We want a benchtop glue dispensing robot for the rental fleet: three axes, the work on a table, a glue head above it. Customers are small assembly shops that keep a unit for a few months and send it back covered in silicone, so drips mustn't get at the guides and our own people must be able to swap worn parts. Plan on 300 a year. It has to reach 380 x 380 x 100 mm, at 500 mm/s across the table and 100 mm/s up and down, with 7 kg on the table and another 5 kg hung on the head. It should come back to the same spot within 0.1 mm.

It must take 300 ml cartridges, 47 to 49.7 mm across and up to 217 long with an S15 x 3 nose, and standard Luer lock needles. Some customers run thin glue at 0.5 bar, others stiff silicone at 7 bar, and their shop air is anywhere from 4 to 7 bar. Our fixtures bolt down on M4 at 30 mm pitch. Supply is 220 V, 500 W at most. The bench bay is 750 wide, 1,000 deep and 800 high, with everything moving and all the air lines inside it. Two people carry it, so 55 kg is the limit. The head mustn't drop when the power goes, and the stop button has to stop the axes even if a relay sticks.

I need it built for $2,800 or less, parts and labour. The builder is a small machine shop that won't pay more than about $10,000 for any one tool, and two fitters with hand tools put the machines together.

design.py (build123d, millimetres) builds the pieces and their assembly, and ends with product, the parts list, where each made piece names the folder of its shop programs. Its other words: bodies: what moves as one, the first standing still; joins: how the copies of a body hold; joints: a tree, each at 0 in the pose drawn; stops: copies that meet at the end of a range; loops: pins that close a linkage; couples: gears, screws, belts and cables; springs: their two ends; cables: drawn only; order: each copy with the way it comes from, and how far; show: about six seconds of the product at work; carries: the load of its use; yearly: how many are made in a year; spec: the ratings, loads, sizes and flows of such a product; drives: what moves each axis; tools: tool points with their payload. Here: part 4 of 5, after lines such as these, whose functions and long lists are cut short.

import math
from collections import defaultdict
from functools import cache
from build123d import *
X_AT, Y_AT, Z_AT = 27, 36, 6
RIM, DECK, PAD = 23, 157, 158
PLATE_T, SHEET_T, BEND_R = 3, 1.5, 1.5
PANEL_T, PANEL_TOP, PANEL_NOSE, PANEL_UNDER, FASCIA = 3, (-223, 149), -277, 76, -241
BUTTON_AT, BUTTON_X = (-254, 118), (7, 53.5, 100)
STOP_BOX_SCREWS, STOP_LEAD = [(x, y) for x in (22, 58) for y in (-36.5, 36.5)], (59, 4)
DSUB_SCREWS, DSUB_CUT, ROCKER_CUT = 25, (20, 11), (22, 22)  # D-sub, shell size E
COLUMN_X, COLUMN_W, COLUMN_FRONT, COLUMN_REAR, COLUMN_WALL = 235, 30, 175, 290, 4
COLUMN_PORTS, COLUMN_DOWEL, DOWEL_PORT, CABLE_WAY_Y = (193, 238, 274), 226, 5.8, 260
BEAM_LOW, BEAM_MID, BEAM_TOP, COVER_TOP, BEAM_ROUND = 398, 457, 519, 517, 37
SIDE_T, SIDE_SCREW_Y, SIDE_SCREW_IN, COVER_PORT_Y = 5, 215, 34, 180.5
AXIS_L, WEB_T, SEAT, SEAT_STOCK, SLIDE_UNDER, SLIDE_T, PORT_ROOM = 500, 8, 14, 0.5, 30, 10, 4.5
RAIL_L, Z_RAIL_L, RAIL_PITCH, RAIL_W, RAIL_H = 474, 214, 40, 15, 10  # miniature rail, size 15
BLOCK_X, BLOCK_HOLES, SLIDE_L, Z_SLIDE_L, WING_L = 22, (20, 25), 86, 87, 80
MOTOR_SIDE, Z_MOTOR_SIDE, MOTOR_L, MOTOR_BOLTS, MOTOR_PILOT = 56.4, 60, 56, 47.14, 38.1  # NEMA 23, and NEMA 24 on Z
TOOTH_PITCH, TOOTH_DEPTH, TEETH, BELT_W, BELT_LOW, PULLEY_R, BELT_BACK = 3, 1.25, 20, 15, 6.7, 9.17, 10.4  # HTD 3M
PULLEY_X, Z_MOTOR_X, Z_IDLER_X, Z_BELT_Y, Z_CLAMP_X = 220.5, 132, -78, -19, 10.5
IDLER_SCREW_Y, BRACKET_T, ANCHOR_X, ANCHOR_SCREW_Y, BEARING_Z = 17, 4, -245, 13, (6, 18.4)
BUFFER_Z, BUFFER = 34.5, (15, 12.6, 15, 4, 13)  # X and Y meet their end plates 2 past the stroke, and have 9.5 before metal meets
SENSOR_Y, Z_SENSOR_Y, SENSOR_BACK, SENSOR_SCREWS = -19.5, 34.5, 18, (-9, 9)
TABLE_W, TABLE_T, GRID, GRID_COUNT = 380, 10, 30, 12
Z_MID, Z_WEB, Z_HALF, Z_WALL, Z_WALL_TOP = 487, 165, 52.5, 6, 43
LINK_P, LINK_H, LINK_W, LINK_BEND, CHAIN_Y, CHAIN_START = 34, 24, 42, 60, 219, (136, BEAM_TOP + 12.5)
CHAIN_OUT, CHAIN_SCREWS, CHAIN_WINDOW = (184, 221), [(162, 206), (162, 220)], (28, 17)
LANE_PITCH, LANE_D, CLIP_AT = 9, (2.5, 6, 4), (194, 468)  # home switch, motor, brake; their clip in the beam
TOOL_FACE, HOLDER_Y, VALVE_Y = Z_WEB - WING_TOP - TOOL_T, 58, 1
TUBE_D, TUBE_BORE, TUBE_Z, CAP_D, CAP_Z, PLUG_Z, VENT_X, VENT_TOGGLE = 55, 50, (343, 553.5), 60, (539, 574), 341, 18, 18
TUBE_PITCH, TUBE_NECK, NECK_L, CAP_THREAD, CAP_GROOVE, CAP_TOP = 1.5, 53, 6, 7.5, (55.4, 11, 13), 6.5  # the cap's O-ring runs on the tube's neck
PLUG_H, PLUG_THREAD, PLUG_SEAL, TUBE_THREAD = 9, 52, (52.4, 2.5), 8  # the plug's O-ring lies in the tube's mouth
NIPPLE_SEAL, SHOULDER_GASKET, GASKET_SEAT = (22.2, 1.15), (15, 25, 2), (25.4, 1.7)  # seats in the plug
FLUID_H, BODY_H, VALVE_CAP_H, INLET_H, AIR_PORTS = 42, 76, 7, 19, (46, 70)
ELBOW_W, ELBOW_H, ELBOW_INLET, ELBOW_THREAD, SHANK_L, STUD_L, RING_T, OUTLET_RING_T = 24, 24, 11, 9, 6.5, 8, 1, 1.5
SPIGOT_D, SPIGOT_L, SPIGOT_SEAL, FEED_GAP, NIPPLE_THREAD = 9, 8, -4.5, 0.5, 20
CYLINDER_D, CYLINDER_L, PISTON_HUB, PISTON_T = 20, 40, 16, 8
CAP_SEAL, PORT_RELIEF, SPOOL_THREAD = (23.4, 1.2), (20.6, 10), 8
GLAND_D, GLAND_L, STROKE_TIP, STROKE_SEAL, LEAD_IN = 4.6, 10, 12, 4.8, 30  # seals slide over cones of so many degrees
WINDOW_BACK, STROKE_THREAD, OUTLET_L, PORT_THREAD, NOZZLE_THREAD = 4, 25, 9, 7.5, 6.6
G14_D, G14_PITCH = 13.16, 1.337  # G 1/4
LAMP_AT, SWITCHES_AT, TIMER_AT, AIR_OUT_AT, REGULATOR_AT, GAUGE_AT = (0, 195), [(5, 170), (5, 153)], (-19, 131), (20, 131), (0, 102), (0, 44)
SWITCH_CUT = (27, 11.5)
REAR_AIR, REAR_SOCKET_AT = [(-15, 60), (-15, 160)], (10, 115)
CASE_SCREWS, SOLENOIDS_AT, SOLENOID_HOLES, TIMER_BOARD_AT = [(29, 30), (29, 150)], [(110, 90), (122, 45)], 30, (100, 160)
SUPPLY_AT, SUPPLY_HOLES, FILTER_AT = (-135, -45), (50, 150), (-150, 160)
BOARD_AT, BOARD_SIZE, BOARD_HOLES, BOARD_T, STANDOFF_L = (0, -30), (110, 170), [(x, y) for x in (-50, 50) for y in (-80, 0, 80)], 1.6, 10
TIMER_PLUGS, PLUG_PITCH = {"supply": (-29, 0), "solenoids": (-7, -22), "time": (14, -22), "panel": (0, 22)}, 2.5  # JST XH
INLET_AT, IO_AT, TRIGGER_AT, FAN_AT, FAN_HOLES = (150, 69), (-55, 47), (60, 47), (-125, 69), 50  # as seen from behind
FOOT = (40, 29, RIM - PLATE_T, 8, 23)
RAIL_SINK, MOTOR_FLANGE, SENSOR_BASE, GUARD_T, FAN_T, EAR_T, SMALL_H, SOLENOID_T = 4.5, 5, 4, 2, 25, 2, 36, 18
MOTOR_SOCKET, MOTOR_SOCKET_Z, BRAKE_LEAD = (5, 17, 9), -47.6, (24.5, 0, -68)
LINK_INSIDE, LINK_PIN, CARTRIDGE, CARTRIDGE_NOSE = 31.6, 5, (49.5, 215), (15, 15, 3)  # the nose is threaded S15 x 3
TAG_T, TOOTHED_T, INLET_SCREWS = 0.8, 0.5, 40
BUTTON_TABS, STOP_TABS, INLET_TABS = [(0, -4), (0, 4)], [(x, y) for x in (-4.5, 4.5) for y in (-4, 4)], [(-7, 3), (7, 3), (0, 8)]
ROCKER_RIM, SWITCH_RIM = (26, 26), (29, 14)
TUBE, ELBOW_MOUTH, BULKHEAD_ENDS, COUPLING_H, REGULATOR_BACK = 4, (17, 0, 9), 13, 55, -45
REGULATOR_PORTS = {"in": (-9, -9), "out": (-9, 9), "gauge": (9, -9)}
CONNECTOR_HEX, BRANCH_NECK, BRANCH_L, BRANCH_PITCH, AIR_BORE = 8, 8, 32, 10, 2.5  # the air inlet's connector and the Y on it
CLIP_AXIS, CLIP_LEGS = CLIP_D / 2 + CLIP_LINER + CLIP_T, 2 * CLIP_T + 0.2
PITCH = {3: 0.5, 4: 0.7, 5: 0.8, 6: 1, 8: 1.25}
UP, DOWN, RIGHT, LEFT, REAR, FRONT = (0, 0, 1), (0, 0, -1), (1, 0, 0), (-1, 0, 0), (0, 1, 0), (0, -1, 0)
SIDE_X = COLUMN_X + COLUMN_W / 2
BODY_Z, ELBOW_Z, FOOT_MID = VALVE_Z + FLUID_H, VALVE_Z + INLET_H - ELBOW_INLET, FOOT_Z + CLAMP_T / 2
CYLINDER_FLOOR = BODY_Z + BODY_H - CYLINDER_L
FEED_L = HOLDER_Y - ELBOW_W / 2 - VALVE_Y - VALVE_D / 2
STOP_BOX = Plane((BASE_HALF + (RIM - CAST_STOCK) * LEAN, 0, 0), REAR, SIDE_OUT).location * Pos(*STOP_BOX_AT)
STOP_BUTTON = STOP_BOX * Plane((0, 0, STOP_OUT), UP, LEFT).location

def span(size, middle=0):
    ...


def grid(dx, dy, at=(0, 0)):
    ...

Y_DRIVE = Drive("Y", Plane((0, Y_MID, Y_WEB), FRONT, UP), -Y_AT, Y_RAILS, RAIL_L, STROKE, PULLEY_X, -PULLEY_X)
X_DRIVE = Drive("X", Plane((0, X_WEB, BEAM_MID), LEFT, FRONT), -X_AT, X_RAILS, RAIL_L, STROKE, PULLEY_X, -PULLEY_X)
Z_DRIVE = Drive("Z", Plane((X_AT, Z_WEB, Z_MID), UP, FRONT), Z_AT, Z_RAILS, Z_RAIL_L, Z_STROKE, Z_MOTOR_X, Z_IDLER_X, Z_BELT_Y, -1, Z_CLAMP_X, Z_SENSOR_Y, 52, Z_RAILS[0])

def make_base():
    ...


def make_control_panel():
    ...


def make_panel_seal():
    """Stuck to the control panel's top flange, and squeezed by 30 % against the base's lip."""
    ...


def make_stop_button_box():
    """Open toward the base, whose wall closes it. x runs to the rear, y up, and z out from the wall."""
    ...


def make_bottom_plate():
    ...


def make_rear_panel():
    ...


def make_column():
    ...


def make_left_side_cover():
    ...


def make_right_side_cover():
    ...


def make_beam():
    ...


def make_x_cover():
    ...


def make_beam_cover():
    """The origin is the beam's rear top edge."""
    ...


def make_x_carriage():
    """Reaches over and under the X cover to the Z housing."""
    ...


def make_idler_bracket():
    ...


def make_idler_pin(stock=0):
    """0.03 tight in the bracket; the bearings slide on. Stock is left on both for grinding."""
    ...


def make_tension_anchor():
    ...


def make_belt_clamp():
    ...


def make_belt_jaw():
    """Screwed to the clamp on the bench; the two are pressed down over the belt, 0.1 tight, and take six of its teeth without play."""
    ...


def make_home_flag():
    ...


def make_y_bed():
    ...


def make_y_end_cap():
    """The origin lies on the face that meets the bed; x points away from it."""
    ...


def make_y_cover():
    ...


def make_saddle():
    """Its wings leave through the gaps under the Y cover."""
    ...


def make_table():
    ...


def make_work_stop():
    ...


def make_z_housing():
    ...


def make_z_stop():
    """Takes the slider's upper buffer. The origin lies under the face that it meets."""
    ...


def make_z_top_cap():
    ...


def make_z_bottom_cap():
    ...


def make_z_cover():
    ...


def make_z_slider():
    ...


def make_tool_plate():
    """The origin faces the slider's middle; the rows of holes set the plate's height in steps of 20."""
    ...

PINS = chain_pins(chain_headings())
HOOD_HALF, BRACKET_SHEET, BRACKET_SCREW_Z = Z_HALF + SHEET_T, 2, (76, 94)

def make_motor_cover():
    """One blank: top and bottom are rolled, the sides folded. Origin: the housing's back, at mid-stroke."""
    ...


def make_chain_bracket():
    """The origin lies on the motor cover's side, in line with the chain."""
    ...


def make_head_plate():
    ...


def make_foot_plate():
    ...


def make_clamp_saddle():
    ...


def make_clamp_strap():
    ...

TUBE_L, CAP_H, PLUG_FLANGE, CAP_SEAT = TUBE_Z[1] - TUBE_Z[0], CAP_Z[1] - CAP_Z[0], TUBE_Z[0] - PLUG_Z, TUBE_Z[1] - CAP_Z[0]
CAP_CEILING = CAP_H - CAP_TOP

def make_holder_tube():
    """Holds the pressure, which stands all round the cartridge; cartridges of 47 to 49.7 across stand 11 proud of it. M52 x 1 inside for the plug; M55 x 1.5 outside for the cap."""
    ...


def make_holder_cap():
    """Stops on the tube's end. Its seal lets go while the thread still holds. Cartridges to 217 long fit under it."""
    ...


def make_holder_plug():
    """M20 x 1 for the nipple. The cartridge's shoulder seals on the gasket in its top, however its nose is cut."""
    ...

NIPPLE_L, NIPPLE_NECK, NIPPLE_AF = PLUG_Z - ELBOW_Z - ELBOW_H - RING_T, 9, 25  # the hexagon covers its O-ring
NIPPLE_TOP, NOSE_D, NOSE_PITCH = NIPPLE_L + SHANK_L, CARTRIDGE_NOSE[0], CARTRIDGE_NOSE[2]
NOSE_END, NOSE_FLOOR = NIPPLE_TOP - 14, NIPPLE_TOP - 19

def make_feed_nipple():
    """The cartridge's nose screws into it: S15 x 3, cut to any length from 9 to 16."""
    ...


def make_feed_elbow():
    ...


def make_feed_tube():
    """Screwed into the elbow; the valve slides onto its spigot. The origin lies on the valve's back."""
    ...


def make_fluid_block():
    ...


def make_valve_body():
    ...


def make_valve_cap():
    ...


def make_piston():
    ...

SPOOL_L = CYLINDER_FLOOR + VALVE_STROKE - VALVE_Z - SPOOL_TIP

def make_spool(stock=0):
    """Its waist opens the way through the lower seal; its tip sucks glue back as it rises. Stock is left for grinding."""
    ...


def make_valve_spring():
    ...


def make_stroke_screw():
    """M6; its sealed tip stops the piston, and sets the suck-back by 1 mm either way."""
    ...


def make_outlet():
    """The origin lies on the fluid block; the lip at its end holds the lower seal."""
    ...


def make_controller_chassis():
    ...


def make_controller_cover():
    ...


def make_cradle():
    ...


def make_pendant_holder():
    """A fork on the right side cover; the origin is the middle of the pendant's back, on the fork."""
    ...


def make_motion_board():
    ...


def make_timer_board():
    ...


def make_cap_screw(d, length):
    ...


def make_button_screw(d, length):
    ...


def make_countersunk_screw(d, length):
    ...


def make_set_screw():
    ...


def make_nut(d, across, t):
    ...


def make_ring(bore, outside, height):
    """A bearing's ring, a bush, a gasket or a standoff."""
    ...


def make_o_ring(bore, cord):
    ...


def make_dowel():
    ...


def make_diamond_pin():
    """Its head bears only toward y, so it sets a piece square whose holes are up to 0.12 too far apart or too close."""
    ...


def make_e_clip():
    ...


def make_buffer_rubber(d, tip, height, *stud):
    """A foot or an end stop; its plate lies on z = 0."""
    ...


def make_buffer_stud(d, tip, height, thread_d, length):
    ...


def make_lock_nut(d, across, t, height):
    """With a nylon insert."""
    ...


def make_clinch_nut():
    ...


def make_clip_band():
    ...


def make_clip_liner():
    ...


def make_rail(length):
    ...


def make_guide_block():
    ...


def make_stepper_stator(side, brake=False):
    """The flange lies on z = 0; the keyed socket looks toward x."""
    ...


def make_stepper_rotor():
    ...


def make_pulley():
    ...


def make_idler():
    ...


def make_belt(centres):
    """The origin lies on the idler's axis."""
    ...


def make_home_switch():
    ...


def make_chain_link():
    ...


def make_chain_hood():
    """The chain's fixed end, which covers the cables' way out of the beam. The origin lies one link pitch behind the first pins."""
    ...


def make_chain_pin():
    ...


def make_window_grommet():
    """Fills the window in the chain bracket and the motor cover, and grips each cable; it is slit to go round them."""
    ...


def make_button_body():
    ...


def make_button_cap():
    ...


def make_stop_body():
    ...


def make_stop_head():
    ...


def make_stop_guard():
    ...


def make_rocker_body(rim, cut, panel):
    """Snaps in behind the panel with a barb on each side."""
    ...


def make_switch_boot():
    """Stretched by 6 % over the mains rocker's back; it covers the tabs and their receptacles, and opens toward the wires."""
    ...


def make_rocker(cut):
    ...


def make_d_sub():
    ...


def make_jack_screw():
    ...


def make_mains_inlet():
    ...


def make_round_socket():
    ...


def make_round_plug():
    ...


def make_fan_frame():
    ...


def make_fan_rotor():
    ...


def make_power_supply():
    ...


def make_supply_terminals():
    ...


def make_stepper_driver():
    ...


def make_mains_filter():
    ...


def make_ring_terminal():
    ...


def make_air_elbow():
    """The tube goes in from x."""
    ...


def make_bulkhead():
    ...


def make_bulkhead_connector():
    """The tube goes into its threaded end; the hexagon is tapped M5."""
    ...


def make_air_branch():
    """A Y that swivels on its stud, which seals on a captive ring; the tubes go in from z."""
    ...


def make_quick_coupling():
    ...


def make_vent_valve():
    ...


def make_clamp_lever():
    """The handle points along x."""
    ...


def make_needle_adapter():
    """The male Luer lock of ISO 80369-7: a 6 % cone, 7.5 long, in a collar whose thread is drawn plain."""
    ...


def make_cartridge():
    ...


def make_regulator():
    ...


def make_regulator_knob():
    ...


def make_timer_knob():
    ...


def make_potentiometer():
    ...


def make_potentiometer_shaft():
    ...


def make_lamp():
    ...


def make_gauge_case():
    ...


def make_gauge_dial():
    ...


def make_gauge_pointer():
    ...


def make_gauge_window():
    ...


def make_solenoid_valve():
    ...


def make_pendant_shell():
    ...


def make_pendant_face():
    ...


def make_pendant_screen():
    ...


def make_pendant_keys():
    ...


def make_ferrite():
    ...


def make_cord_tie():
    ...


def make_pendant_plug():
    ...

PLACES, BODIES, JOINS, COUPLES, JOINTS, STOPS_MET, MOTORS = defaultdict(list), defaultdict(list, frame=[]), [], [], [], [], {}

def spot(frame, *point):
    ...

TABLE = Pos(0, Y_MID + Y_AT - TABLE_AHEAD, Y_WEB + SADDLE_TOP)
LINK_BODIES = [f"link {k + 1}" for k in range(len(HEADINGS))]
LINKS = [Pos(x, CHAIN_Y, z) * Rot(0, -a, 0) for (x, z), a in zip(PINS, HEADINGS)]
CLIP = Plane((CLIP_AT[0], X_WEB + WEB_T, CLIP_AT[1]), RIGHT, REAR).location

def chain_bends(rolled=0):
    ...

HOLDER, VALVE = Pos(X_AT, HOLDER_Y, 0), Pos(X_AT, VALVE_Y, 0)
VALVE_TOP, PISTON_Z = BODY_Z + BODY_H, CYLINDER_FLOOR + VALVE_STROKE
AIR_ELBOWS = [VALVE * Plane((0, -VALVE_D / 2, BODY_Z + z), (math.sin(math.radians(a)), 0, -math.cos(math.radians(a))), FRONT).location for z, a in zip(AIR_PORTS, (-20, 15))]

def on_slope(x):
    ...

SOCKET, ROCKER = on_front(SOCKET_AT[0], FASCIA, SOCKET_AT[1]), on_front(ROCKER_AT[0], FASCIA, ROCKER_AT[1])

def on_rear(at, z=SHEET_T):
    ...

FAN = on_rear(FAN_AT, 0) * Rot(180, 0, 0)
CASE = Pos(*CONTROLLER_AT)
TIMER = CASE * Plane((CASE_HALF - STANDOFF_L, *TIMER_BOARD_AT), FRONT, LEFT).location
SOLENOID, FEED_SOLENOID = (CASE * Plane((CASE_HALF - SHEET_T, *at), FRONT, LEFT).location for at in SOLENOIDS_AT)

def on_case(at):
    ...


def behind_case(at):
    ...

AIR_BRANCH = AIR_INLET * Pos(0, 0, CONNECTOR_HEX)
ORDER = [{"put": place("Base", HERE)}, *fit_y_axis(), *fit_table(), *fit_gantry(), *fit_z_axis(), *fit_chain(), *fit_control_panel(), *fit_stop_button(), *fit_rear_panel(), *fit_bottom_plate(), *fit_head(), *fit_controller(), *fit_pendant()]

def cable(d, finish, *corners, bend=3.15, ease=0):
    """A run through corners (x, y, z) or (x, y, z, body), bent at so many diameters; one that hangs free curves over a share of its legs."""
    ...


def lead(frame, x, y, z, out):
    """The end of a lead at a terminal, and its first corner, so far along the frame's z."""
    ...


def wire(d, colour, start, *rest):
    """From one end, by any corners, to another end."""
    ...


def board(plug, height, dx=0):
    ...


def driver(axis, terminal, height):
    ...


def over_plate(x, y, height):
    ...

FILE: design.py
def panel_wires():
    wires = [wire(3, "grey", lead(on_slope(x), 0, 4, -30, -14), over_plate(max(x, 42), -205, 60 - 4 * k), over_plate(42 + 4 * k, -130, 48), board("buttons", 44, 5 * k - 5)) for k, x in enumerate(BUTTON_X)]
    return wires + [wire(4.5, "grey", lead(STOP_BUTTON, *STOP_TABS[1], -40, 40 - STOP_LEAD[0]), spot(STOP_BOX, *STOP_LEAD, -55), board("stop", 46)),
                    wire(3.5, "grey", lead(SOCKET, 0, 0, -9, -40), over_plate(40, -150, 36), board("pendant", 36)),
                    wire(5, "grey", lead(on_rear(IO_AT), 0, 0, -9, -40), over_plate(70, 80, 36), over_plate(-30, -40, 38), board("I/O", 38)),
                    wire(3.5, "grey", lead(on_rear(TRIGGER_AT), 0, 0, -13, -40), over_plate(30, 170, 36), board("dispenser", 36)),
                    *(wire(1.6, colour, lead(FAN, 29, s, FAN_T, 14), over_plate(70, 150, 50 + s), board("fan", 50 + s, 1.25 * s)) for s, colour in ((-1, "red"), (1, "black"))),
                    wire(5, "black", lead(on_rear(TRIGGER_AT), 0, 0, 38, 18), (-205, 350, 70), (-235, 325, 140), (-235, 325, 240), (-235, 440, 294), lead(behind_case(REAR_SOCKET_AT), 0, 0, 38, 42))]


def moving(body, points):
    return [(*p, body) for p in points]


def sensor_lead(drive, behind):
    x, y = drive.lead_hole
    return [drive.point(*p) for p in ((drive.sensor[0] - math.copysign(13, drive.sensor[0] - x), y, 2.5), (x, y, 2.5), (x, y, -behind))]


def motor_lead(axis, out, start=None):
    start = start or ((Z_MOTOR_SIDE if axis == "Z" else MOTOR_SIDE) / 2 + MOTOR_SOCKET[0], 0, MOTOR_SOCKET_Z)
    return [spot(MOTORS[axis], start[0] + x, *start[1:]) for x in (0, out)]


def down_column(x, over=22):
    return [(x, CABLE_WAY_Y - 1.7, BEAM_LOW + over), (x, CABLE_WAY_Y - 1.7, RIM + 80)]


def axis_wires():
    return [wire(5, "black", motor_lead("Y", 30), driver("Y", "motor", 80)), wire(2.5, "grey", sensor_lead(Y_DRIVE, 24), board("Y home", 84)),
            wire(5, "black", motor_lead("X", 17), (-170, CABLE_WAY_Y - 1.7, BEAM_LOW + 22), *down_column(3 - COLUMN_X), over_plate(-60, 200, 86), driver("X", "motor", 86)),
            wire(2.5, "grey", sensor_lead(X_DRIVE, 17), (-150, 238, BEAM_LOW + 27), (-195, 238, BEAM_LOW + 27), (-222, CABLE_WAY_Y - 1.7, BEAM_LOW + 27), *down_column(-4 - COLUMN_X, 27), board("X home", 78))]


def through_chain(k):
    """Lane k, from the motor cover along the chain, through the clip in the beam and down the right column."""
    dy, hole, column = LANE_PITCH * (k - 1), CHAIN_OUT[0] + LANE_PITCH * (k - 1), COLUMN_X - sum(LANE_D) / 2 + sum(LANE_D[:k]) + LANE_D[k] / 2
    across, out = ((-2.7, -2.4), (0, 2), (1.2, -2.8))[k]
    links = [(*spot(link, LINK_P / 2, dy, 0), body) for link, body in zip(LINKS, LINK_BODIES)]
    return [*((PINS[-1][0] + x, CHAIN_Y + dy, PINS[-1][1], "carriage") for x in (30, 10)), *links[::-1],
            (CHAIN_START[0] + 14, CHAIN_Y + dy, CHAIN_START[1]), (hole, CHAIN_OUT[1], CHAIN_START[1] - 1), (hole, CHAIN_OUT[1], BEAM_TOP - 17),
            *(spot(CLIP, across, along, CLIP_AXIS + out) for along in (-20, 17)), *down_column(column)]


def chain_wires():
    home = sensor_lead(Z_DRIVE, 43) + [(X_AT - Z_SENSOR_Y, CHAIN_Y - LANE_PITCH, PINS[-1][1])]
    return [wire(LANE_D[0], "grey", moving("carriage", home), *through_chain(0)[1:], board("Z home", 82)), wire(LANE_D[1], "black", moving("carriage", motor_lead("Z", 8)), *through_chain(1), driver("Z", "motor", 74)),
            wire(LANE_D[2], "black", moving("carriage", motor_lead("Z", 8, BRAKE_LEAD)), *through_chain(2), board("brake", 76))]


def controller_wires():
    plug = lambda name, out, dx=0: lead(TIMER, TIMER_PLUGS[name][0] + dx, TIMER_PLUGS[name][1], BOARD_T, out)
    wires = [wire(3, "grey", lead(behind_case(REAR_SOCKET_AT), 0, 0, -13, -12), plug("supply", 24))]
    for s, colour in ((-1, "red"), (1, "black")):
        looms = {"solenoids": [(lead(SOLENOID, -36, 3 * s, SOLENOID_T, 16), 26), (lead(FEED_SOLENOID, -36, 3 * s, SOLENOID_T, 12), 22)],
                 "time": [(lead(on_case(TIMER_AT), 3 * s, 0, -10, -14), 30)],
                 "panel": [(lead(on_case(LAMP_AT), 1.25 * s, 0, -12, -14), 28), *((lead(on_case(at), 6 * s, 0, -24, -14), out) for at, out in zip(SWITCHES_AT, (20, 16)))]}
        wires += [wire(1.6, colour, start, plug(name, out + s, PLUG_PITCH * (2 * k + 1 - len(pairs) + s / 2))) for name, pairs in looms.items() for k, (start, out) in enumerate(pairs)]
    return wires


def air_tubes():
    """Shop air of 4 to 7 bar divides at the inlet. The timed solenoid takes it unregulated, and opens the valve from the front outlet.
    The regulator feeds only the other, which presses the cartridge, and vents it when the controller is off or the robot is stopped."""
    branch = lambda s, out: lead(AIR_BRANCH, 0, s * BRANCH_PITCH / 2, BRANCH_L - 8, 8 + out)
    port = lambda name, out: lead(on_case(REGULATOR_AT), *REGULATOR_PORTS[name], REGULATOR_BACK + 8, -8 - out)
    solenoid = lambda frame, x, out: lead(frame, x, 0, SOLENOID_T - 8, out)
    union = lambda frame, s, out: lead(frame, 0, 0, s * (BULKHEAD_ENDS - 8), s * (8 + out))
    tube = lambda start, *rest, ease=0: cable(TUBE, "clear", *start, *rest[:-1], *rest[-1][::-1], ease=ease)
    to_cartridge, to_valve, beside = behind_case(REAR_AIR[1]), on_case(AIR_OUT_AT), -SIDE_X - SIDE_T - 10

    def free_arc(k):  # along the Z housing, over the chain's end, and in a loop behind the beam that has slack for the whole X stroke
        x = X_AT - HOOD_HALF - 5 - 5 * k
        return [*moving("carriage", [(x, 110, 648), (x, 200, 630), (x, 262, 626)]), (-45 - 6 * k, 380, 560), (-100 - 6 * k, 440, 400 + 6 * k), (-200 - 6 * k, 400, 390 + 6 * k)]
    elbow = [spot(AIR_ELBOWS[1], ELBOW_MOUTH[0] + x, 0, ELBOW_MOUTH[2]) for x in (-8, 12)] + [(X_AT + 22, -58, BODY_Z + 38), (X_AT - 25, -45, BODY_Z + 65), (X_AT - 50, 25, BODY_Z + 170)]
    coupling = [(X_AT, HOLDER_Y, CAP_Z[1] + COUPLING_H + z) for z in (-8, 18)] + [(X_AT - 45, 65, CAP_Z[1] + COUPLING_H + 25)]
    return [tube(branch(1, 8), port("in", 30)), tube(port("gauge", 14), lead(on_case(GAUGE_AT), 0, 0, -24, -35)),
            tube(branch(-1, 34), solenoid(SOLENOID, 8, 24)), tube(solenoid(SOLENOID, -8, 46), spot(CASE, 12, 85, 127), union(to_valve, -1, 24)),
            tube(port("out", 40), solenoid(FEED_SOLENOID, 8, 58)), tube(solenoid(FEED_SOLENOID, -8, 56), union(to_cartridge, -1, 45)),
            tube(moving("head", elbow), *free_arc(0), (beside, 305, 425), (beside, 140, 415), union(to_valve, 1, 30), ease=0.45),
            tube(moving("head", coupling), *free_arc(1), (-275, 490, 325), union(to_cartridge, 1, 45), ease=0.45)]


if __name__ == "__main__":
    assembly = Compound(children=[
        *[p * make_base() for p in PLACES["Base"]],  # Base
        *[p * make_y_bed() for p in PLACES["Y bed"]],  # Y bed
        *[p * make_idler_bracket() for p in PLACES["Idler bracket"]],  # Idler bracket
        *[p * make_idler_pin() for p in PLACES["Idler pin"]],  # Idler pin
        *[p * make_tension_anchor() for p in PLACES["Tension anchor"]],  # Tension anchor
        *[p * make_belt_jaw() for p in PLACES["Belt jaw"]],  # Belt jaw
        *[p * make_belt_clamp() for p in PLACES["Belt clamp"]],  # Belt clamp
        *[p * make_saddle() for p in PLACES["Saddle"]],  # Saddle
        *[p * make_home_flag() for p in PLACES["Home flag"]],  # Home flag
        *[p * make_y_end_cap() for p in PLACES["Y end cap"]],  # Y end cap
        *[p * make_y_cover() for p in PLACES["Y cover"]],  # Y cover
        *[p * make_table() for p in PLACES["Table"]],  # Table
        *[p * make_work_stop() for p in PLACES["Work stop"]],  # Work stop
        *[p * make_column() for p in PLACES["Column"]],  # Column
        *[p * make_beam() for p in PLACES["Beam"]],  # Beam
        *[p * make_x_carriage() for p in PLACES["X carriage"]],  # X carriage
        *[p * make_right_side_cover() for p in PLACES["Right side cover"]],  # Right side cover
        *[p * make_x_cover() for p in PLACES["X cover"]],  # X cover
        *[p * make_left_side_cover() for p in PLACES["Left side cover"]],  # Left side cover
        *[p * make_z_housing() for p in PLACES["Z housing"]],  # Z housing
        *[p * make_z_slider() for p in PLACES["Z slider"]],  # Z slider
        *[p * make_z_stop() for p in PLACES["Z stop"]],  # Z stop
        *[p * make_z_bottom_cap() for p in PLACES["Z bottom cap"]],  # Z bottom cap
        *[p * make_z_top_cap() for p in PLACES["Z top cap"]],  # Z top cap
        *[p * make_z_cover() for p in PLACES["Z cover"]],  # Z cover
        *[p * make_motor_cover() for p in PLACES["Motor cover"]],  # Motor cover
        *[p * make_chain_bracket() for p in PLACES["Chain bracket"]],  # Chain bracket
        *[p * make_beam_cover() for p in PLACES["Beam cover"]],  # Beam cover
        *[p * make_control_panel() for p in PLACES["Control panel"]],  # Control panel
        *[p * make_stop_button_box() for p in PLACES["Stop button box"]],  # Stop button box
        *[p * make_rear_panel() for p in PLACES["Rear panel"]],  # Rear panel
        *[p * make_bottom_plate() for p in PLACES["Bottom plate"]],  # Bottom plate
        *[p * make_motion_board() for p in PLACES["Motion board"]],  # Motion board
        *[p * make_head_plate() for p in PLACES["Head plate"]],  # Head plate
        *[p * make_foot_plate() for p in PLACES["Foot plate"]],  # Foot plate
        *[p * make_clamp_saddle() for p in PLACES["Clamp saddle"]],  # Clamp saddle
        *[p * make_holder_cap() for p in PLACES["Holder cap"]],  # Holder cap
        *[p * make_tool_plate() for p in PLACES["Tool plate"]],  # Tool plate
        *[p * make_piston() for p in PLACES["Piston"]],  # Piston
        *[p * make_spool() for p in PLACES["Spool"]],  # Spool
        *[p * make_fluid_block() for p in PLACES["Fluid block"]],  # Fluid block
        *[p * make_outlet() for p in PLACES["Outlet"]],  # Outlet
        *[p * make_valve_body() for p in PLACES["Valve body"]],  # Valve body
        *[p * make_valve_spring() for p in PLACES["Valve spring"]],  # Valve spring
        *[p * make_valve_cap() for p in PLACES["Valve cap"]],  # Valve cap
        *[p * make_stroke_screw() for p in PLACES["Stroke screw"]],  # Stroke screw
        *[p * make_feed_tube() for p in PLACES["Feed tube"]],  # Feed tube
        *[p * make_feed_elbow() for p in PLACES["Feed elbow"]],  # Feed elbow
        *[p * make_feed_nipple() for p in PLACES["Feed nipple"]],  # Feed nipple
        *[p * make_holder_plug() for p in PLACES["Holder plug"]],  # Holder plug
        *[p * make_holder_tube() for p in PLACES["Holder tube"]],  # Holder tube
        *[p * make_clamp_strap() for p in PLACES["Clamp strap"]],  # Clamp strap
        *[p * make_controller_chassis() for p in PLACES["Controller chassis"]],  # Controller chassis
        *[p * make_timer_board() for p in PLACES["Timer board"]],  # Timer board
        *[p * make_controller_cover() for p in PLACES["Controller cover"]],  # Controller cover
        *[p * make_cradle() for p in PLACES["Cradle"]],  # Cradle
        *[p * make_pendant_holder() for p in PLACES["Pendant holder"]],  # Pendant holder
        *[p * make_rail(RAIL_L) for p in PLACES["XY rail"]],  # XY rail
        *[p * make_guide_block() for p in PLACES["XY guide block"]],  # XY guide block
        *[p * make_buffer_stud(*BUFFER) for p in PLACES["Buffer stud"]],  # Buffer stud
        *[p * make_buffer_rubber(*BUFFER) for p in PLACES["Buffer"]],  # Buffer
        *[p * make_stepper_stator(MOTOR_SIDE) for p in PLACES["XY motor stator"]],  # XY motor stator
        *[p * make_stepper_rotor() for p in PLACES["XY motor rotor"]],  # XY motor rotor
        *[p * make_pulley() for p in PLACES["Pulley"]],  # Pulley
        *[p * make_set_screw() for p in PLACES["Set screw, thread lock"]],  # Set screw, thread lock
        *[p * make_idler() for p in PLACES["Idler"]],  # Idler
        *[p * make_ring(5, 6.9, 5) for p in PLACES["Bearing inner ring"]],  # Bearing inner ring
        *[p * make_ring(7.3, 11, 5) for p in PLACES["Bearing outer ring"]],  # Bearing outer ring
        *[p * make_ring(5.1, 6.8, BEARING_Z[1] - BEARING_Z[0] - 5) for p in PLACES["Bearing spacer"]],  # Bearing spacer
        *[p * make_e_clip() for p in PLACES["E-clip"]],  # E-clip
        *[p * make_belt(2 * PULLEY_X) for p in PLACES["XY belt"]],  # XY belt
        *[p * make_home_switch() for p in PLACES["Home switch"]],  # Home switch
        *[p * make_dowel() for p in PLACES["Dowel"]],  # Dowel
        *[p * make_diamond_pin() for p in PLACES["Diamond pin"]],  # Diamond pin
        *[p * make_rail(Z_RAIL_L) for p in PLACES["Z rail"]],  # Z rail
        *[p * make_guide_block() for p in PLACES["Z guide block"]],  # Z guide block
        *[p * make_stepper_stator(Z_MOTOR_SIDE, brake=True) for p in PLACES["Z motor stator"]],  # Z motor stator
        *[p * make_stepper_rotor() for p in PLACES["Z motor rotor"]],  # Z motor rotor
        *[p * make_belt(Z_MOTOR_X - Z_IDLER_X) for p in PLACES["Z belt"]],  # Z belt
        *[p * make_chain_hood() for p in PLACES["Chain hood"]],  # Chain hood
        *[p * make_chain_link() for p in PLACES["Chain link"]],  # Chain link
        *[p * make_button_body() for p in PLACES["Button body"]],  # Button body
        *[p * make_button_cap() for p in PLACES["Button cap"]],  # Button cap
        *[p * make_nut(19, 22, 3) for p in PLACES["Button nut"]],  # Button nut
        *[p * make_stop_body() for p in PLACES["Stop button body"]],  # Stop button body
        *[p * make_stop_head() for p in PLACES["Stop button head"]],  # Stop button head
        *[p * make_stop_guard() for p in PLACES["Stop button guard"]],  # Stop button guard
        *[p * make_nut(22, 26, 5) for p in PLACES["Stop button nut"]],  # Stop button nut
        *[p * make_rocker_body(ROCKER_RIM, ROCKER_CUT, PANEL_T) for p in PLACES["Mains switch body"]],  # Mains switch body
        *[p * make_rocker(ROCKER_CUT) for p in PLACES["Mains switch rocker"]],  # Mains switch rocker
        *[p * make_switch_boot() for p in PLACES["Switch boot"]],  # Switch boot
        *[p * make_panel_seal() for p in PLACES["Panel seal"]],  # Panel seal
        *[p * make_d_sub() for p in PLACES["D-sub socket"]],  # D-sub socket
        *[p * make_jack_screw() for p in PLACES["Jack screw"]],  # Jack screw
        *[p * make_mains_inlet() for p in PLACES["Mains inlet"]],  # Mains inlet

        *[p * make_round_socket() for p in PLACES["Round socket"]],  # Round socket
        *[p * make_nut(16, 18, 2) for p in PLACES["Socket nut"]],  # Socket nut
        *[p * make_fan_frame() for p in PLACES["Fan frame"]],  # Fan frame
        *[p * make_fan_rotor() for p in PLACES["Fan rotor"]],  # Fan rotor
        *[p * make_nut(4, 7, 3.2) for p in PLACES["Fan nut"]],  # Fan nut
        *[p * make_ring(3, 4.2, STANDOFF_L) for p in PLACES["Standoff"]],  # Standoff
        *[p * make_power_supply() for p in PLACES["Power supply"]],  # Power supply
        *[p * make_supply_terminals() for p in PLACES["Supply terminals"]],  # Supply terminals
        *[p * make_stepper_driver() for p in PLACES["Stepper driver"]],  # Stepper driver
        *[p * make_mains_filter() for p in PLACES["Mains filter"]],  # Mains filter
        *[p * make_ring_terminal() for p in PLACES["Earth terminal"]],  # Earth terminal
        *[p * make_ring(4.3, 8, TOOTHED_T) for p in PLACES["Toothed washer"]],  # Toothed washer
        *[p * make_lock_nut(4, 7, 3.2, 5) for p in PLACES["Earth nut"]],  # Earth nut
        *[p * make_buffer_stud(*FOOT) for p in PLACES["Foot stud"]],  # Foot stud
        *[p * make_buffer_rubber(*FOOT) for p in PLACES["Foot"]],  # Foot
        *[p * make_lock_nut(8, 13, 6.8, 9.2) for p in PLACES["Foot nut"]],  # Foot nut
        *[p * make_clinch_nut() for p in PLACES["Clinch nut"]],  # Clinch nut
        *[p * make_nut(3, 5.5, 2.4) for p in PLACES["D-sub nut"]],  # D-sub nut
        *[p * make_clip_band() for p in PLACES["Clip band"]],  # Clip band
        *[p * make_clip_liner() for p in PLACES["Clip liner"]],  # Clip liner
        *[p * make_o_ring(53, 1.5) for p in PLACES["Cap seal"]],  # Cap seal
        *[p * make_o_ring(50, 1.5) for p in PLACES["Plug seal"]],  # Plug seal
        *[p * make_o_ring(19, 1.5) for p in PLACES["Nipple seal"]],  # Nipple seal
        *[p * make_quick_coupling() for p in PLACES["Quick coupling"]],  # Quick coupling
        *[p * make_vent_valve() for p in PLACES["Vent valve"]],  # Vent valve
        *[p * make_o_ring(16, 2) for p in PLACES["Piston seal"]],  # Piston seal
        *[p * make_o_ring(4, 1.5) for p in PLACES["Spool seal"]],  # Spool seal
        *[p * make_o_ring(20, 1.5) for p in PLACES["Cylinder seal"]],  # Cylinder seal
        *[p * make_nut(6, 10, 3) for p in PLACES["Lock nut"]],  # Lock nut
        *[p * make_air_elbow() for p in PLACES["Air elbow"]],  # Air elbow
        *[p * make_clamp_lever() for p in PLACES["Clamp lever"]],  # Clamp lever
        *[p * make_ring(*SHOULDER_GASKET) for p in PLACES["Shoulder gasket"]],  # Shoulder gasket
        *[p * make_o_ring(6.5, 1.5) for p in PLACES["Feed seal"]],  # Feed seal
        *[p * make_o_ring(3, 1) for p in PLACES["Stroke seal"]],  # Stroke seal
        *[p * make_ring(10.2, 13.5, RING_T) for p in PLACES["Feed ring"]],  # Feed ring
        *[p * make_ring(12.2, 15.5, OUTLET_RING_T) for p in PLACES["Outlet ring"]],  # Outlet ring
        *[p * make_ring(8.2, 11.5, RING_T) for p in PLACES["Adapter ring"]],  # Adapter ring
        *[p * make_needle_adapter() for p in PLACES["Needle adapter"]],  # Needle adapter
        *[p * make_cartridge() for p in PLACES["Cartridge"]],  # Cartridge
        *[p * make_solenoid_valve() for p in PLACES["Solenoid valve"]],  # Solenoid valve
        *[p * make_regulator() for p in PLACES["Regulator"]],  # Regulator
        *[p * make_regulator_knob() for p in PLACES["Regulator knob"]],  # Regulator knob
        *[p * make_nut(30, 35, 7) for p in PLACES["Regulator nut"]],  # Regulator nut
        *[p * make_gauge_case() for p in PLACES["Gauge case"]],  # Gauge case
        *[p * make_gauge_dial() for p in PLACES["Gauge dial"]],  # Gauge dial
        *[p * make_gauge_pointer() for p in PLACES["Gauge pointer"]],  # Gauge pointer
        *[p * make_gauge_window() for p in PLACES["Gauge window"]],  # Gauge window
        *[p * make_nut(40, 45, 4) for p in PLACES["Gauge nut"]],  # Gauge nut
        *[p * make_potentiometer() for p in PLACES["Potentiometer"]],  # Potentiometer
        *[p * make_potentiometer_shaft() for p in PLACES["Potentiometer shaft"]],  # Potentiometer shaft
        *[p * make_nut(7, 14, 4) for p in PLACES["Potentiometer nut"]],  # Potentiometer nut
        *[p * make_timer_knob() for p in PLACES["Timer knob"]],  # Timer knob
        *[p * make_lamp() for p in PLACES["Lamp"]],  # Lamp
        *[p * make_nut(6, 8, 2) for p in PLACES["Lamp nut"]],  # Lamp nut
        *[p * make_rocker_body(SWITCH_RIM, SWITCH_CUT, SHEET_T) for p in PLACES["Power switch body"]],  # Power switch body
        *[p * make_rocker(SWITCH_CUT) for p in PLACES["Power switch rocker"]],  # Power switch rocker
        *[p * make_rocker_body(SWITCH_RIM, SWITCH_CUT, SHEET_T) for p in PLACES["Mode switch body"]],  # Mode switch body
        *[p * make_rocker(SWITCH_CUT) for p in PLACES["Mode switch rocker"]],  # Mode switch rocker
        *[p * make_bulkhead() for p in PLACES["Bulkhead union"]],  # Bulkhead union
        *[p * make_nut(12, 14, 3) for p in PLACES["Bulkhead nut"]],  # Bulkhead nut
        *[p * make_bulkhead_connector() for p in PLACES["Bulkhead connector"]],  # Bulkhead connector
        *[p * make_air_branch() for p in PLACES["Air branch"]],  # Air branch
        *[p * make_round_plug() for p in PLACES["Round plug"]],  # Round plug
        *[p * make_pendant_shell() for p in PLACES["Pendant shell"]],  # Pendant shell
        *[p * make_pendant_face() for p in PLACES["Pendant face"]],  # Pendant face
        *[p * make_pendant_screen() for p in PLACES["Pendant screen"]],  # Pendant screen
        *[p * make_pendant_keys() for p in PLACES["Pendant keys"]],  # Pendant keys
        *[p * make_ferrite() for p in PLACES["Ferrite"]],  # Ferrite
        *[p * make_cord_tie() for p in PLACES["Cord tie"]],  # Cord tie
        *[p * make_pendant_plug() for p in PLACES["Pendant plug"]],  # Pendant plug
        *[p * make_button_screw(3, 6) for p in PLACES["Button screw M3x6, thread lock"]],  # Button screw M3x6, thread lock
        *[p * make_button_screw(3, 8) for p in PLACES["Button screw M3x8, thread lock"]],  # Button screw M3x8, thread lock
        *[p * make_button_screw(3, 16) for p in PLACES["Button screw M3x16, thread lock"]],  # Button screw M3x16, thread lock
        *[p * make_button_screw(4, 6) for p in PLACES["Button screw M4x6, thread lock"]],  # Button screw M4x6, thread lock
        *[p * make_button_screw(4, 10) for p in PLACES["Button screw M4x10, thread lock"]],  # Button screw M4x10, thread lock
        *[p * make_button_screw(4, 30) for p in PLACES["Button screw M4x30, thread lock"]],  # Button screw M4x30, thread lock
        *[p * make_button_screw(5, 8) for p in PLACES["Button screw M5x8, thread lock"]],  # Button screw M5x8, thread lock
        *[p * make_button_screw(4, 6) for p in PLACES["Button screw M4x6, earth"]],  # Button screw M4x6, earth
        *[p * make_button_screw(4, 12) for p in PLACES["Button screw M4x12, earth"]],  # Button screw M4x12, earth
        *[p * make_chain_pin() for p in PLACES["Chain pin"]],  # Chain pin
        *[p * make_window_grommet() for p in PLACES["Window grommet"]],  # Window grommet
        *[p * make_cap_screw(3, 8) for p in PLACES["Cap screw M3x8, thread lock"]],  # Cap screw M3x8, thread lock
        *[p * make_cap_screw(3, 10) for p in PLACES["Cap screw M3x10, thread lock"]],  # Cap screw M3x10, thread lock
        *[p * make_cap_screw(3, 12) for p in PLACES["Cap screw M3x12, thread lock"]],  # Cap screw M3x12, thread lock
        *[p * make_cap_screw(3, 35) for p in PLACES["Cap screw M3x35, thread lock"]],  # Cap screw M3x35, thread lock
        *[p * make_cap_screw(4, 10) for p in PLACES["Cap screw M4x10, thread lock"]],  # Cap screw M4x10, thread lock
        *[p * make_cap_screw(4, 12) for p in PLACES["Cap screw M4x12, thread lock"]],  # Cap screw M4x12, thread lock
        *[p * make_cap_screw(4, 16) for p in PLACES["Cap screw M4x16, thread lock"]],  # Cap screw M4x16, thread lock
        *[p * make_cap_screw(4, 25) for p in PLACES["Cap screw M4x25, thread lock"]],  # Cap screw M4x25, thread lock
        *[p * make_cap_screw(4, 35) for p in PLACES["Cap screw M4x35, thread lock"]],  # Cap screw M4x35, thread lock
        *[p * make_cap_screw(5, 12) for p in PLACES["Cap screw M5x12, thread lock"]],  # Cap screw M5x12, thread lock
        *[p * make_cap_screw(5, 16) for p in PLACES["Cap screw M5x16, thread lock"]],  # Cap screw M5x16, thread lock
        *[p * make_cap_screw(5, 20) for p in PLACES["Cap screw M5x20, thread lock"]],  # Cap screw M5x20, thread lock
        *[p * make_cap_screw(5, 30) for p in PLACES["Cap screw M5x30, thread lock"]],  # Cap screw M5x30, thread lock
        *[p * make_cap_screw(8, 25) for p in PLACES["Cap screw M8x25, thread lock"]],  # Cap screw M8x25, thread lock
        *[p * make_cap_screw(8, 30) for p in PLACES["Cap screw M8x30, thread lock"]],  # Cap screw M8x30, thread lock
        *[p * make_countersunk_screw(3, 8) for p in PLACES["Countersunk screw M3x8, thread lock"]],  # Countersunk screw M3x8, thread lock
        *[p * make_countersunk_screw(4, 10) for p in PLACES["Countersunk screw M4x10, thread lock"]],  # Countersunk screw M4x10, thread lock
        *[p * make_countersunk_screw(4, 16) for p in PLACES["Countersunk screw M4x16, thread lock"]],  # Countersunk screw M4x16, thread lock
    ])

ALU, EXTRUDED, ALU_SHEET, STEEL, STAINLESS = "aluminium 6061-T6", "aluminium 6063-T6", "aluminium 5052-H32", "steel DC01", "stainless steel 303"
WHITE, GREY, DARK, BLUE, SILVER, BLACK = "#f1f0ee paint", "#8f9092 paint", "#55565a paint", "#2a6bbd paint", "aluminium", "#2c2c2e anodised aluminium"


def thread(male, d, pitch, start, end):
    start, end = (p if isinstance(p, tuple) else (0, 0, p) for p in (start, end))
    return {"male": male, "d": d, "pitch": pitch, "from": list(start), "to": list(end)}


def made(material, finish, *pieces):
    return {name: {"folder": name.lower().replace(" ", "_"), "material": material, "finish": finish} for name in pieces}


def bought(name, material, finish, grams, *threads, **more):
    return {"bought": name, "material": material, "finish": finish, "grams": grams, **({"threads": list(threads)} if threads else {}), **more}


def panel_nut(d, pitch, t, grams, material="brass", finish="nickel"):
    return bought(f"panel nut M{d}x{pitch}", material, finish, grams, thread(False, d, pitch, 0, t))


def linear_guide(kind, length):
    name = f"profile rail and carriage miniature 15, standard, {length} long, 4.61 kN"
    top = SLIDE_UNDER - SEAT
    return {f"{kind} rail": bought(name, "bearing steel", "ground steel", round(1.06 * length)),
            f"{kind} guide block": bought(name, "bearing steel", "ground steel", 59, *(thread(False, 3, 0.5, (*p, top), (*p, top - 4)) for p in grid(*BLOCK_HOLES)))}


def belt_drive(kind, centres, motor, grams):
    name = f"stepper motor {motor}, 56 long, D shaft 8 x 30, 2.8 A, with keyed socket"
    return {f"{kind} motor stator": bought(name, "laminated steel", "black paint", grams), f"{kind} motor rotor": bought(name, "steel", "ground steel", 210),
            f"{kind} belt": bought(f"timing belt HTD 3M, 3 mm pitch, 15 wide, {2 * centres + TEETH * TOOTH_PITCH:g} long, endless", "rubber", "black rubber", round(0.08 * centres), flexible=True)}


def rubber_buffer(piece, name, sizes, steel, rubber):
    d, length = sizes[3:]
    return {f"{piece} stud": bought(name, "steel", "zinc steel", steel, thread(True, d, PITCH[d], 0, length)), piece: bought(name, "rubber", "black rubber", rubber)}


def rocker_switch(piece, name, colour):
    return {f"{piece} body": bought(name, "pa6", "black plastic", 6), f"{piece} rocker": bought(name, "pc", colour, 1)}


STANDARDS = {"Cap": "ISO4762", "Button": "ISO7380", "Countersunk": "ISO10642"}
CHAIN_NAME, BUTTON_NAME = "drag chain 15 x 30, 34 pitch, with its hooded end bracket", "stainless push button 19 mm, momentary, flush, 2 tabs, 2 A"
STOP_NAME, FAN_NAME, GAUGE_NAME = "emergency stop button 22 mm, 30 mm head, twist release, 2 NC, solder tabs", "axial fan 60 x 60 x 25 with closed corners, 24 V 2 W, 38 m3/h", "panel pressure gauge 40, 0 to 10 bar, 4 mm tube"
REGULATOR_NAME, PENDANT_NAME = "panel air regulator 0.5 to 7 bar, locking knob, 4 mm tube", "teach pendant with display and keypad, RS-232, 5 V"
CLIP_NAME = "P-clip 10 mm, band 12 wide, rubber-lined steel, M5"
TIMER_NAME = "potentiometer 16 mm, 500k linear, 6 mm knurled shaft"
SUPPLY_NAME = "enclosed power supply LRS-350-24, 24 V 350 W, 14.6 A, 215 x 115 x 30"
PIECES = {
    **made("aluminium A356", WHITE, "Base"), **made(EXTRUDED, WHITE, "Column", "Beam"), **made(EXTRUDED, GREY, "Control panel", "X cover"), **made(EXTRUDED, SILVER, "Y bed", "Z housing"),
    **made(ALU_SHEET, WHITE, "Left side cover", "Right side cover"), **made(ALU_SHEET, SILVER, "Z cover"),
    **made(STEEL, WHITE, "Bottom plate", "Beam cover", "Controller chassis"), **made("mild steel S235", WHITE, "Cradle", "Pendant holder"), **made(STEEL, DARK, "Y cover"),
    **made(STEEL, BLUE, "Motor cover", "Chain bracket"), **made(STEEL, "#5b7db8 paint", "Controller cover"), **made(STEEL, "zinc steel", "Home flag", "Rear panel"),
    **made(ALU, SILVER, "Saddle", "Table", "Work stop", "Y end cap", "X carriage", "Z slider", "Z stop", "Z top cap", "Z bottom cap", "Tool plate", "Idler bracket", "Tension anchor", "Belt clamp", "Belt jaw",
           "Head plate", "Foot plate", "Clamp saddle", "Clamp strap", "Valve cap", "Piston"),
    **made(ALU, "#f0c22e paint", "Stop button box"), **made(ALU, BLACK, "Holder tube", "Holder cap", "Holder plug"), **made(ALU, "#2a6bbd anodised aluminium", "Valve body"),
    **made(STAINLESS, "stainless steel", "Fluid block", "Feed tube", "Feed elbow", "Feed nipple", "Outlet", "Stroke screw"),
    **made("stainless steel 420", "ground steel", "Spool"), **made("alloy steel 42CrMo4", "blackened steel", "Idler pin"),
    **made("stainless steel 304", "stainless steel", "Valve spring"), **made("FR4", "green", "Motion board", "Timer board"),
    **{name: {"bought": f"{STANDARDS[name.split()[0]]} {name.split()[2].rstrip(',')}", "finish": "stainless steel"} for name in PLACES if " screw M" in name},
    "Set screw, thread lock": {"bought": "ISO4026 M4x4"}, "Dowel": {"bought": "ISO2338 6x16"}, "E-clip": {"bought": "DIN6799 4"}, "Standoff": {"bought": "STANDOFF M3x10"},
    "Clinch nut": {"bought": "CLINCH M3"}, "D-sub nut": {"bought": "ISO4032 M3"}, "Earth nut": {"bought": "ISO10511 M4"}, "Foot nut": {"bought": "ISO7040 M8"},
    "Fan nut": {"bought": "ISO4032 M4"}, "Lock nut": {"bought": "ISO4035 M6"}, "Bearing inner ring": {"bought": "BEARING 685"}, "Bearing outer ring": {"bought": "BEARING 685"},
    "Piston seal": {"bought": "ORING 16x2"}, "Cylinder seal": {"bought": "ORING 20x1.5"}, "Spool seal": {"bought": "ORING 4x1.5", "material": "FKM rubber"}, "Feed seal": {"bought": "ORING 6.5x1.5", "material": "FKM rubber"},
    "Stroke seal": {"bought": "ORING 3x1"}, "Cap seal": {"bought": "ORING 53x1.5"}, "Plug seal": {"bought": "ORING 50x1.5"}, "Nipple seal": {"bought": "ORING 19x1.5", "material": "FKM rubber"},
    "Shoulder gasket": bought("flat gasket 15 x 25 x 2, FKM", "FKM rubber", "black rubber", 1.2),
    **{f"{where} ring": bought(f"flat sealing ring DIN 7603 {size}, aluminium", "aluminium 1050", SILVER, 0.2) for where, size in (("Feed", "10 x 13.5 x 1"), ("Outlet", "12 x 15.5 x 1.5"), ("Adapter", "8 x 11.5 x 1"))},
    "Needle adapter": bought("male Luer lock needle adapter, stud M8x1", "brass", "brass", 11, thread(True, 8, 1, 1.5, SHANK_L)),
    **linear_guide("XY", RAIL_L), **linear_guide("Z", Z_RAIL_L), **belt_drive("XY", 2 * PULLEY_X, "NEMA 23, 1.2 N m, radial load 130 N at 20 mm", 490),
    **belt_drive("Z", Z_MOTOR_X - Z_IDLER_X, "NEMA 24, 1.65 N m, radial load 160 N at 20 mm, with permanent-magnet power-off brake 45 x 27, 24 V 11 W, 2 N m", 790),
    "Pulley": bought("timing pulley HTD 3M, 20 teeth, 15 mm belt, bore 8", "aluminium 6061", SILVER, 14, thread(False, 4, 0.7, (4, 0, 0), (8, 0, 0)), thread(False, 4, 0.7, (0, 4, 0), (0, 8, 0))),
    "Idler": bought("toothed idler pulley HTD 3M, 20 teeth, 15 mm belt, bore 11", "aluminium 6061", SILVER, 8),
    "Bearing spacer": bought("spacer sleeve 5.1 x 6.8 x 7.4", "steel", "steel", 1),
    **rubber_buffer("Buffer", "rubber foot with stud 15 x 15, M4 x 13, 9 kg", BUFFER, 2.6, 2.4), **rubber_buffer("Foot", "tapered rubber foot 40 x 20, bonded to a plate with stud M8 x 23", FOOT, 25, 21),
    "Clip band": bought(CLIP_NAME, "zinc steel", "zinc steel", 5.4), "Clip liner": bought(CLIP_NAME, "rubber", "black rubber", 1.1, flexible=True),
    "Panel seal": bought("self-adhesive closed-cell EPDM foam strip 10 x 5", "foam", "dark grey rubber", 3), "Switch boot": bought("insulating boot for a 22 x 22 rocker switch", "silicone", "black rubber", 3),
    "Diamond pin": bought("diamond locating pin, shank 6 m6 x 7, head 5.97 x 9, hardened and ground", "tool steel", "ground steel", 3),
    "Toothed washer": bought("toothed lock washer DIN 6797 A 4.3", "spring steel", "zinc steel", 0.1),
    "Home switch": bought("slotted photoelectric home switch, 5 mm slot, 24 V, NPN", "pbt", "black plastic", 5),
    "Chain link": bought(CHAIN_NAME, "pa6", "black plastic", 12), "Chain hood": bought(CHAIN_NAME, "pa6", "black plastic", 20),
    "Chain pin": bought("grooved pin 5 x 10, round head, steel, ISO 8746", "mild steel", "zinc steel", 2.4), "Window grommet": bought("split cable entry grommet for three cables, hole 28 x 17, sheet 3.5", "rubber", "black rubber", 2.5),
    "Button body": bought(BUTTON_NAME, "stainless steel", "stainless steel", 18, thread(True, 19, 1, 0, -14)), "Button cap": bought(BUTTON_NAME, "stainless steel", "stainless steel", 3), "Button nut": panel_nut(19, 1, 3, 3),
    "Stop button body": bought(STOP_NAME, "pa6", "black plastic", 22, thread(True, 22, 1.5, GUARD_T, -14)), "Stop button head": bought(STOP_NAME, "pc", "#d2303a plastic", 8),
    "Stop button guard": bought("guard ring for 22 mm stop buttons, 58 across", "pc", "#e8982a plastic", 11), "Stop button nut": panel_nut(22, 1.5, 5, 2, "pa6", "black plastic"),
    **rocker_switch("Mains switch", "lit rocker switch 26 x 26, cut-out 22 x 22, 2-pole, 10 A, 230 V", "#a8232e plastic"),
    **rocker_switch("Power switch", "rocker switch 29 x 14, cut-out 27 x 11.5, 1-pole, 6 A, red", "#a8232e plastic"), **rocker_switch("Mode switch", "rocker switch 29 x 14, cut-out 27 x 11.5, 1-pole, 6 A, green", "#1d6b52 plastic"),
    "D-sub socket": bought("D-sub socket, 9 pins, solder cups", "pbt", "black plastic", 6), "Jack screw": bought("D-sub jack screw M3x5", "brass", "nickel", 1, thread(True, 3, 0.5, 0, -5)),
    "Mains inlet": bought("mains inlet IEC C14, 10 A, with 4 A fuse in a drawer, screwed, 4.8 mm tabs", "pa6", "black plastic", 18),
    "Round socket": bought("round panel socket GX16, 4 pins, 5 A", "zinc", "nickel", 12, thread(True, 16, 1, -SHEET_T, 10)), "Socket nut": panel_nut(16, 1, 2, 1.4),
    "Round plug": bought("round cable plug GX16, 4 pins, 5 A", "zinc", "nickel", 16, thread(False, 16, 1, 4, 10)),
    "Fan frame": bought(FAN_NAME, "pbt", "black plastic", 38), "Fan rotor": bought(FAN_NAME, "pbt", "dark grey plastic", 26),
    "Power supply": bought(SUPPLY_NAME, "aluminium", SILVER, 730, *(thread(False, 4, 0.7, (*p, 0), (*p, 4)) for p in grid(*SUPPLY_HOLES))), "Supply terminals": bought(SUPPLY_NAME, "pbt", "black plastic", 30),
    "Stepper driver": bought("stepper driver DM542, 20 to 50 V, 4.2 A peak, step and direction", "aluminium", "black paint", 230),
    "Mains filter": bought("mains filter 250 V 6 A, potted in a plastic case, 4.8 mm tabs", "pbt", "dark grey plastic", 90),
    "Earth terminal": bought("insulated ring terminal for M4, 1.5 mm2", "copper", "blue plastic", 1),
    "Cartridge": bought("300 ml sealant cartridge, 49.5 x 215, nose S15 x 3, with plunger", "HDPE", "white plastic", 340, thread(True, NOSE_D, NOSE_PITCH, 0, -CARTRIDGE_NOSE[1])),
    "Quick coupling": bought("air quick coupling G1/4 with plug for 4 mm tube, 10 bar", "brass", "nickel", 48, thread(True, G14_D, G14_PITCH, 0, -6)),
    "Vent valve": bought("toggle vent valve M5, 10 bar", "brass", "nickel", 5, thread(True, 5, 0.8, 0, -5)),
    "Air elbow": bought("push-in elbow M5, 4 mm tube, compact, 10 bar", "pbt", "black plastic", 4, thread(True, 5, 0.8, 0, -4)),
    "Clamp lever": bought("adjustable clamping lever M5 x 30, lever 34 mm, zinc", "zinc", "#e8603c paint", 24, thread(True, 5, 0.8, 0, -30)),
    "Bulkhead union": bought("push-in bulkhead union M12x1, 4 mm tube, 10 bar", "brass", "nickel", 12, thread(True, 12, 1, 0, -BULKHEAD_ENDS)), "Bulkhead nut": panel_nut(12, 1, 3, 1.5),
    "Bulkhead connector": bought("push-in bulkhead connector M12x1, 4 mm tube to female M5, 10 bar", "brass", "nickel", 18, thread(True, 12, 1, 0, -BULKHEAD_ENDS), thread(False, 5, 0.8, CONNECTOR_HEX, CONNECTOR_HEX - 6)),
    "Air branch": bought("push-in Y with stud M5, two 4 mm tubes, swivelling, 10 bar", "pbt", "black plastic", 7, thread(True, 5, 0.8, 0, -4)),
    "Regulator": bought(REGULATOR_NAME, "aluminium", "black paint", 130, thread(True, 30, 1.5, -SHEET_T, 8)), "Regulator knob": bought(REGULATOR_NAME, "pom", "black plastic", 12), "Regulator nut": panel_nut(30, 1.5, 7, 3, "pom", "black plastic"),
    "Gauge case": bought(GAUGE_NAME, "steel", "chrome", 55, thread(True, 40, 1, 0, -22)), "Gauge dial": bought(GAUGE_NAME, "aluminium", "#dcdcdc paint", 3), "Gauge pointer": bought(GAUGE_NAME, "aluminium", "black paint", 0.1),
    "Gauge window": bought(GAUGE_NAME, "pc", "clear", 1.4), "Gauge nut": panel_nut(40, 1, 4, 3, "pom", "black plastic"),
    "Solenoid valve": bought("pneumatic solenoid valve 3/2, direct-acting, 0 to 7 bar, 4 mm tube, 24 V DC 2 W, closed at rest", "aluminium", SILVER, 70, *(thread(False, 3, 0.5, (x, 0, 0), (x, 0, 6)) for x in span(SOLENOID_HOLES))),
    "Potentiometer": bought(TIMER_NAME, "steel", "zinc steel", 6, thread(True, 7, 0.75, -SHEET_T, 5)), "Potentiometer shaft": bought(TIMER_NAME, "aluminium", SILVER, 1), "Potentiometer nut": panel_nut(7, 0.75, 4, 3),
    "Timer knob": bought("control knob 15, push-on for a 6 mm knurled shaft", "abs", "black plastic", 2),
    "Lamp": bought("panel LED lamp 6 mm, 24 V 20 mA", "brass", "blackened steel", 3, thread(True, 6, 0.75, 0, -12)), "Lamp nut": panel_nut(6, 0.75, 2, 0.5),
    "Pendant shell": bought(PENDANT_NAME, "abs", "#8b8b88 plastic", 240), "Pendant face": bought(PENDANT_NAME, "pc", "#44608a plastic", 6), "Pendant screen": bought(PENDANT_NAME, "glass", "#8d908c plastic", 2),
    "Pendant keys": bought(PENDANT_NAME, "pc", "#a9adb2 plastic", 4), "Cord tie": bought("cable tie 4 x 150", "pa6", "white plastic", 0.6),
    "Ferrite": bought("clip-on ferrite for 6 mm cable", "ferrite", "#8b8b88 plastic", 20), "Pendant plug": bought("D-sub plug, 9 pins, moulded on its cable", "pvc", "#8b8b88 plastic", 18),
}
THREADS = {
    "Holder tube": [thread(False, PLUG_THREAD, 1, PLUG_SEAL[1], TUBE_THREAD), thread(True, TUBE_D, TUBE_PITCH, TUBE_L - NECK_L, TUBE_L - CAP_SEAT - 2)],
    "Holder cap": [thread(False, TUBE_D, TUBE_PITCH, 0, CAP_THREAD), thread(False, G14_D, G14_PITCH, CAP_H, CAP_CEILING)],
    "Holder plug": [thread(True, PLUG_THREAD, 1, PLUG_FLANGE + PLUG_SEAL[1], PLUG_H), thread(False, NIPPLE_THREAD, 1, NIPPLE_SEAL[1], PLUG_H - GASKET_SEAT[1])],
    "Feed nipple": [thread(True, 10, 1, -1.5, -STUD_L), thread(True, NIPPLE_THREAD, 1, NIPPLE_L + 1.5, NIPPLE_TOP), thread(False, NOSE_D, NOSE_PITCH, NIPPLE_TOP, NOSE_END)],
    "Feed tube": [thread(True, 10, 1, FEED_L - RING_T + 1.5, FEED_L - RING_T + STUD_L)],
    "Feed elbow": [thread(False, 10, 1, ELBOW_H, ELBOW_H - ELBOW_THREAD), thread(False, 10, 1, (0, -ELBOW_W / 2, ELBOW_INLET), (0, ELBOW_THREAD - ELBOW_W / 2, ELBOW_INLET))],
    "Fluid block": [thread(False, 12, 1, 0, PORT_THREAD)],
    "Outlet": [thread(True, 12, 1, 0, SHANK_L), thread(False, 8, 1, -OUTLET_L, NOZZLE_THREAD - OUTLET_L)],
    "Spool": [thread(True, 3, 0.5, SPOOL_L + 1.1, SPOOL_L + 6.5)], "Piston": [thread(False, 3, 0.5, 0, SPOOL_THREAD)], "Stroke screw": [thread(True, 6, 1, STROKE_TIP, STROKE_THREAD)], "Valve cap": [thread(False, 6, 1, VALVE_CAP_H, -1.5)],
}
for name, threads in THREADS.items():
    PIECES[name]["threads"] = threads


def traverse(rolled, seconds, **more):
    bends = {name: bend - chain_bends()[name] for name, bend in chain_bends(rolled).items() if name not in ("link 10", "link 13")}
    return {"move": {"X": -2 * LINK_P * rolled, **bends, **more}, "seconds": seconds, "steady": True}


product = {
    "name": "Benchtop three-axis glue dispensing robot",
    "yearly": 300,
    "pieces": PIECES,
    "bodies": dict(BODIES),
    "joins": JOINS,
    "joints": JOINTS,
    "stops": STOPS_MET,
    "couples": COUPLES,
    "loops": [{"between": [LINK_BODIES[-1], "carriage"], "at": [PINS[-1][0], CHAIN_Y, PINS[-1][1]], "axis": list(REAR)}],
    "springs": [{"copy": "Valve spring-1", "from": ["head", spot(VALVE, 0, 0, CYLINDER_FLOOR)], "to": ["spool", spot(VALVE, 0, 0, PISTON_Z + PISTON_HUB)]}],
    # Forces at the belt, on pulleys of 9.55 radius: the X and Y motors give 0.75 N m at 500 rpm and hold 1.2 N m; the Z motor gives 1.4 N m at 100 rpm and holds 1.65 N m.
    # Each strand is tensioned to 50 N on X and Y, and to 40 N on Z with the unit lying flat, since the head hangs on that motor's shaft too. The shafts bear 2.6 N m at the flange, and 3.2 on Z.
    "drives": [{"joint": "X", "by": ["XY motor stator-2", "XY motor rotor-2"], "rated": 78, "peak": 125, "speed": 500},
               {"joint": "Y", "by": ["XY motor stator-1", "XY motor rotor-1"], "rated": 78, "peak": 125, "speed": 500},
               {"joint": "Z", "by": ["Z motor stator-1", "Z motor rotor-1"], "rated": 146, "peak": 172, "speed": 100, "brake": True}],
    "tools": [{"on": "Tool plate-1", "at": [X_AT, TOOL_FACE, Z_MID - 80], "payload_kg": 5}, {"on": "Table-1", "at": spot(TABLE, 0, 0, TABLE_T), "payload_kg": 7}],
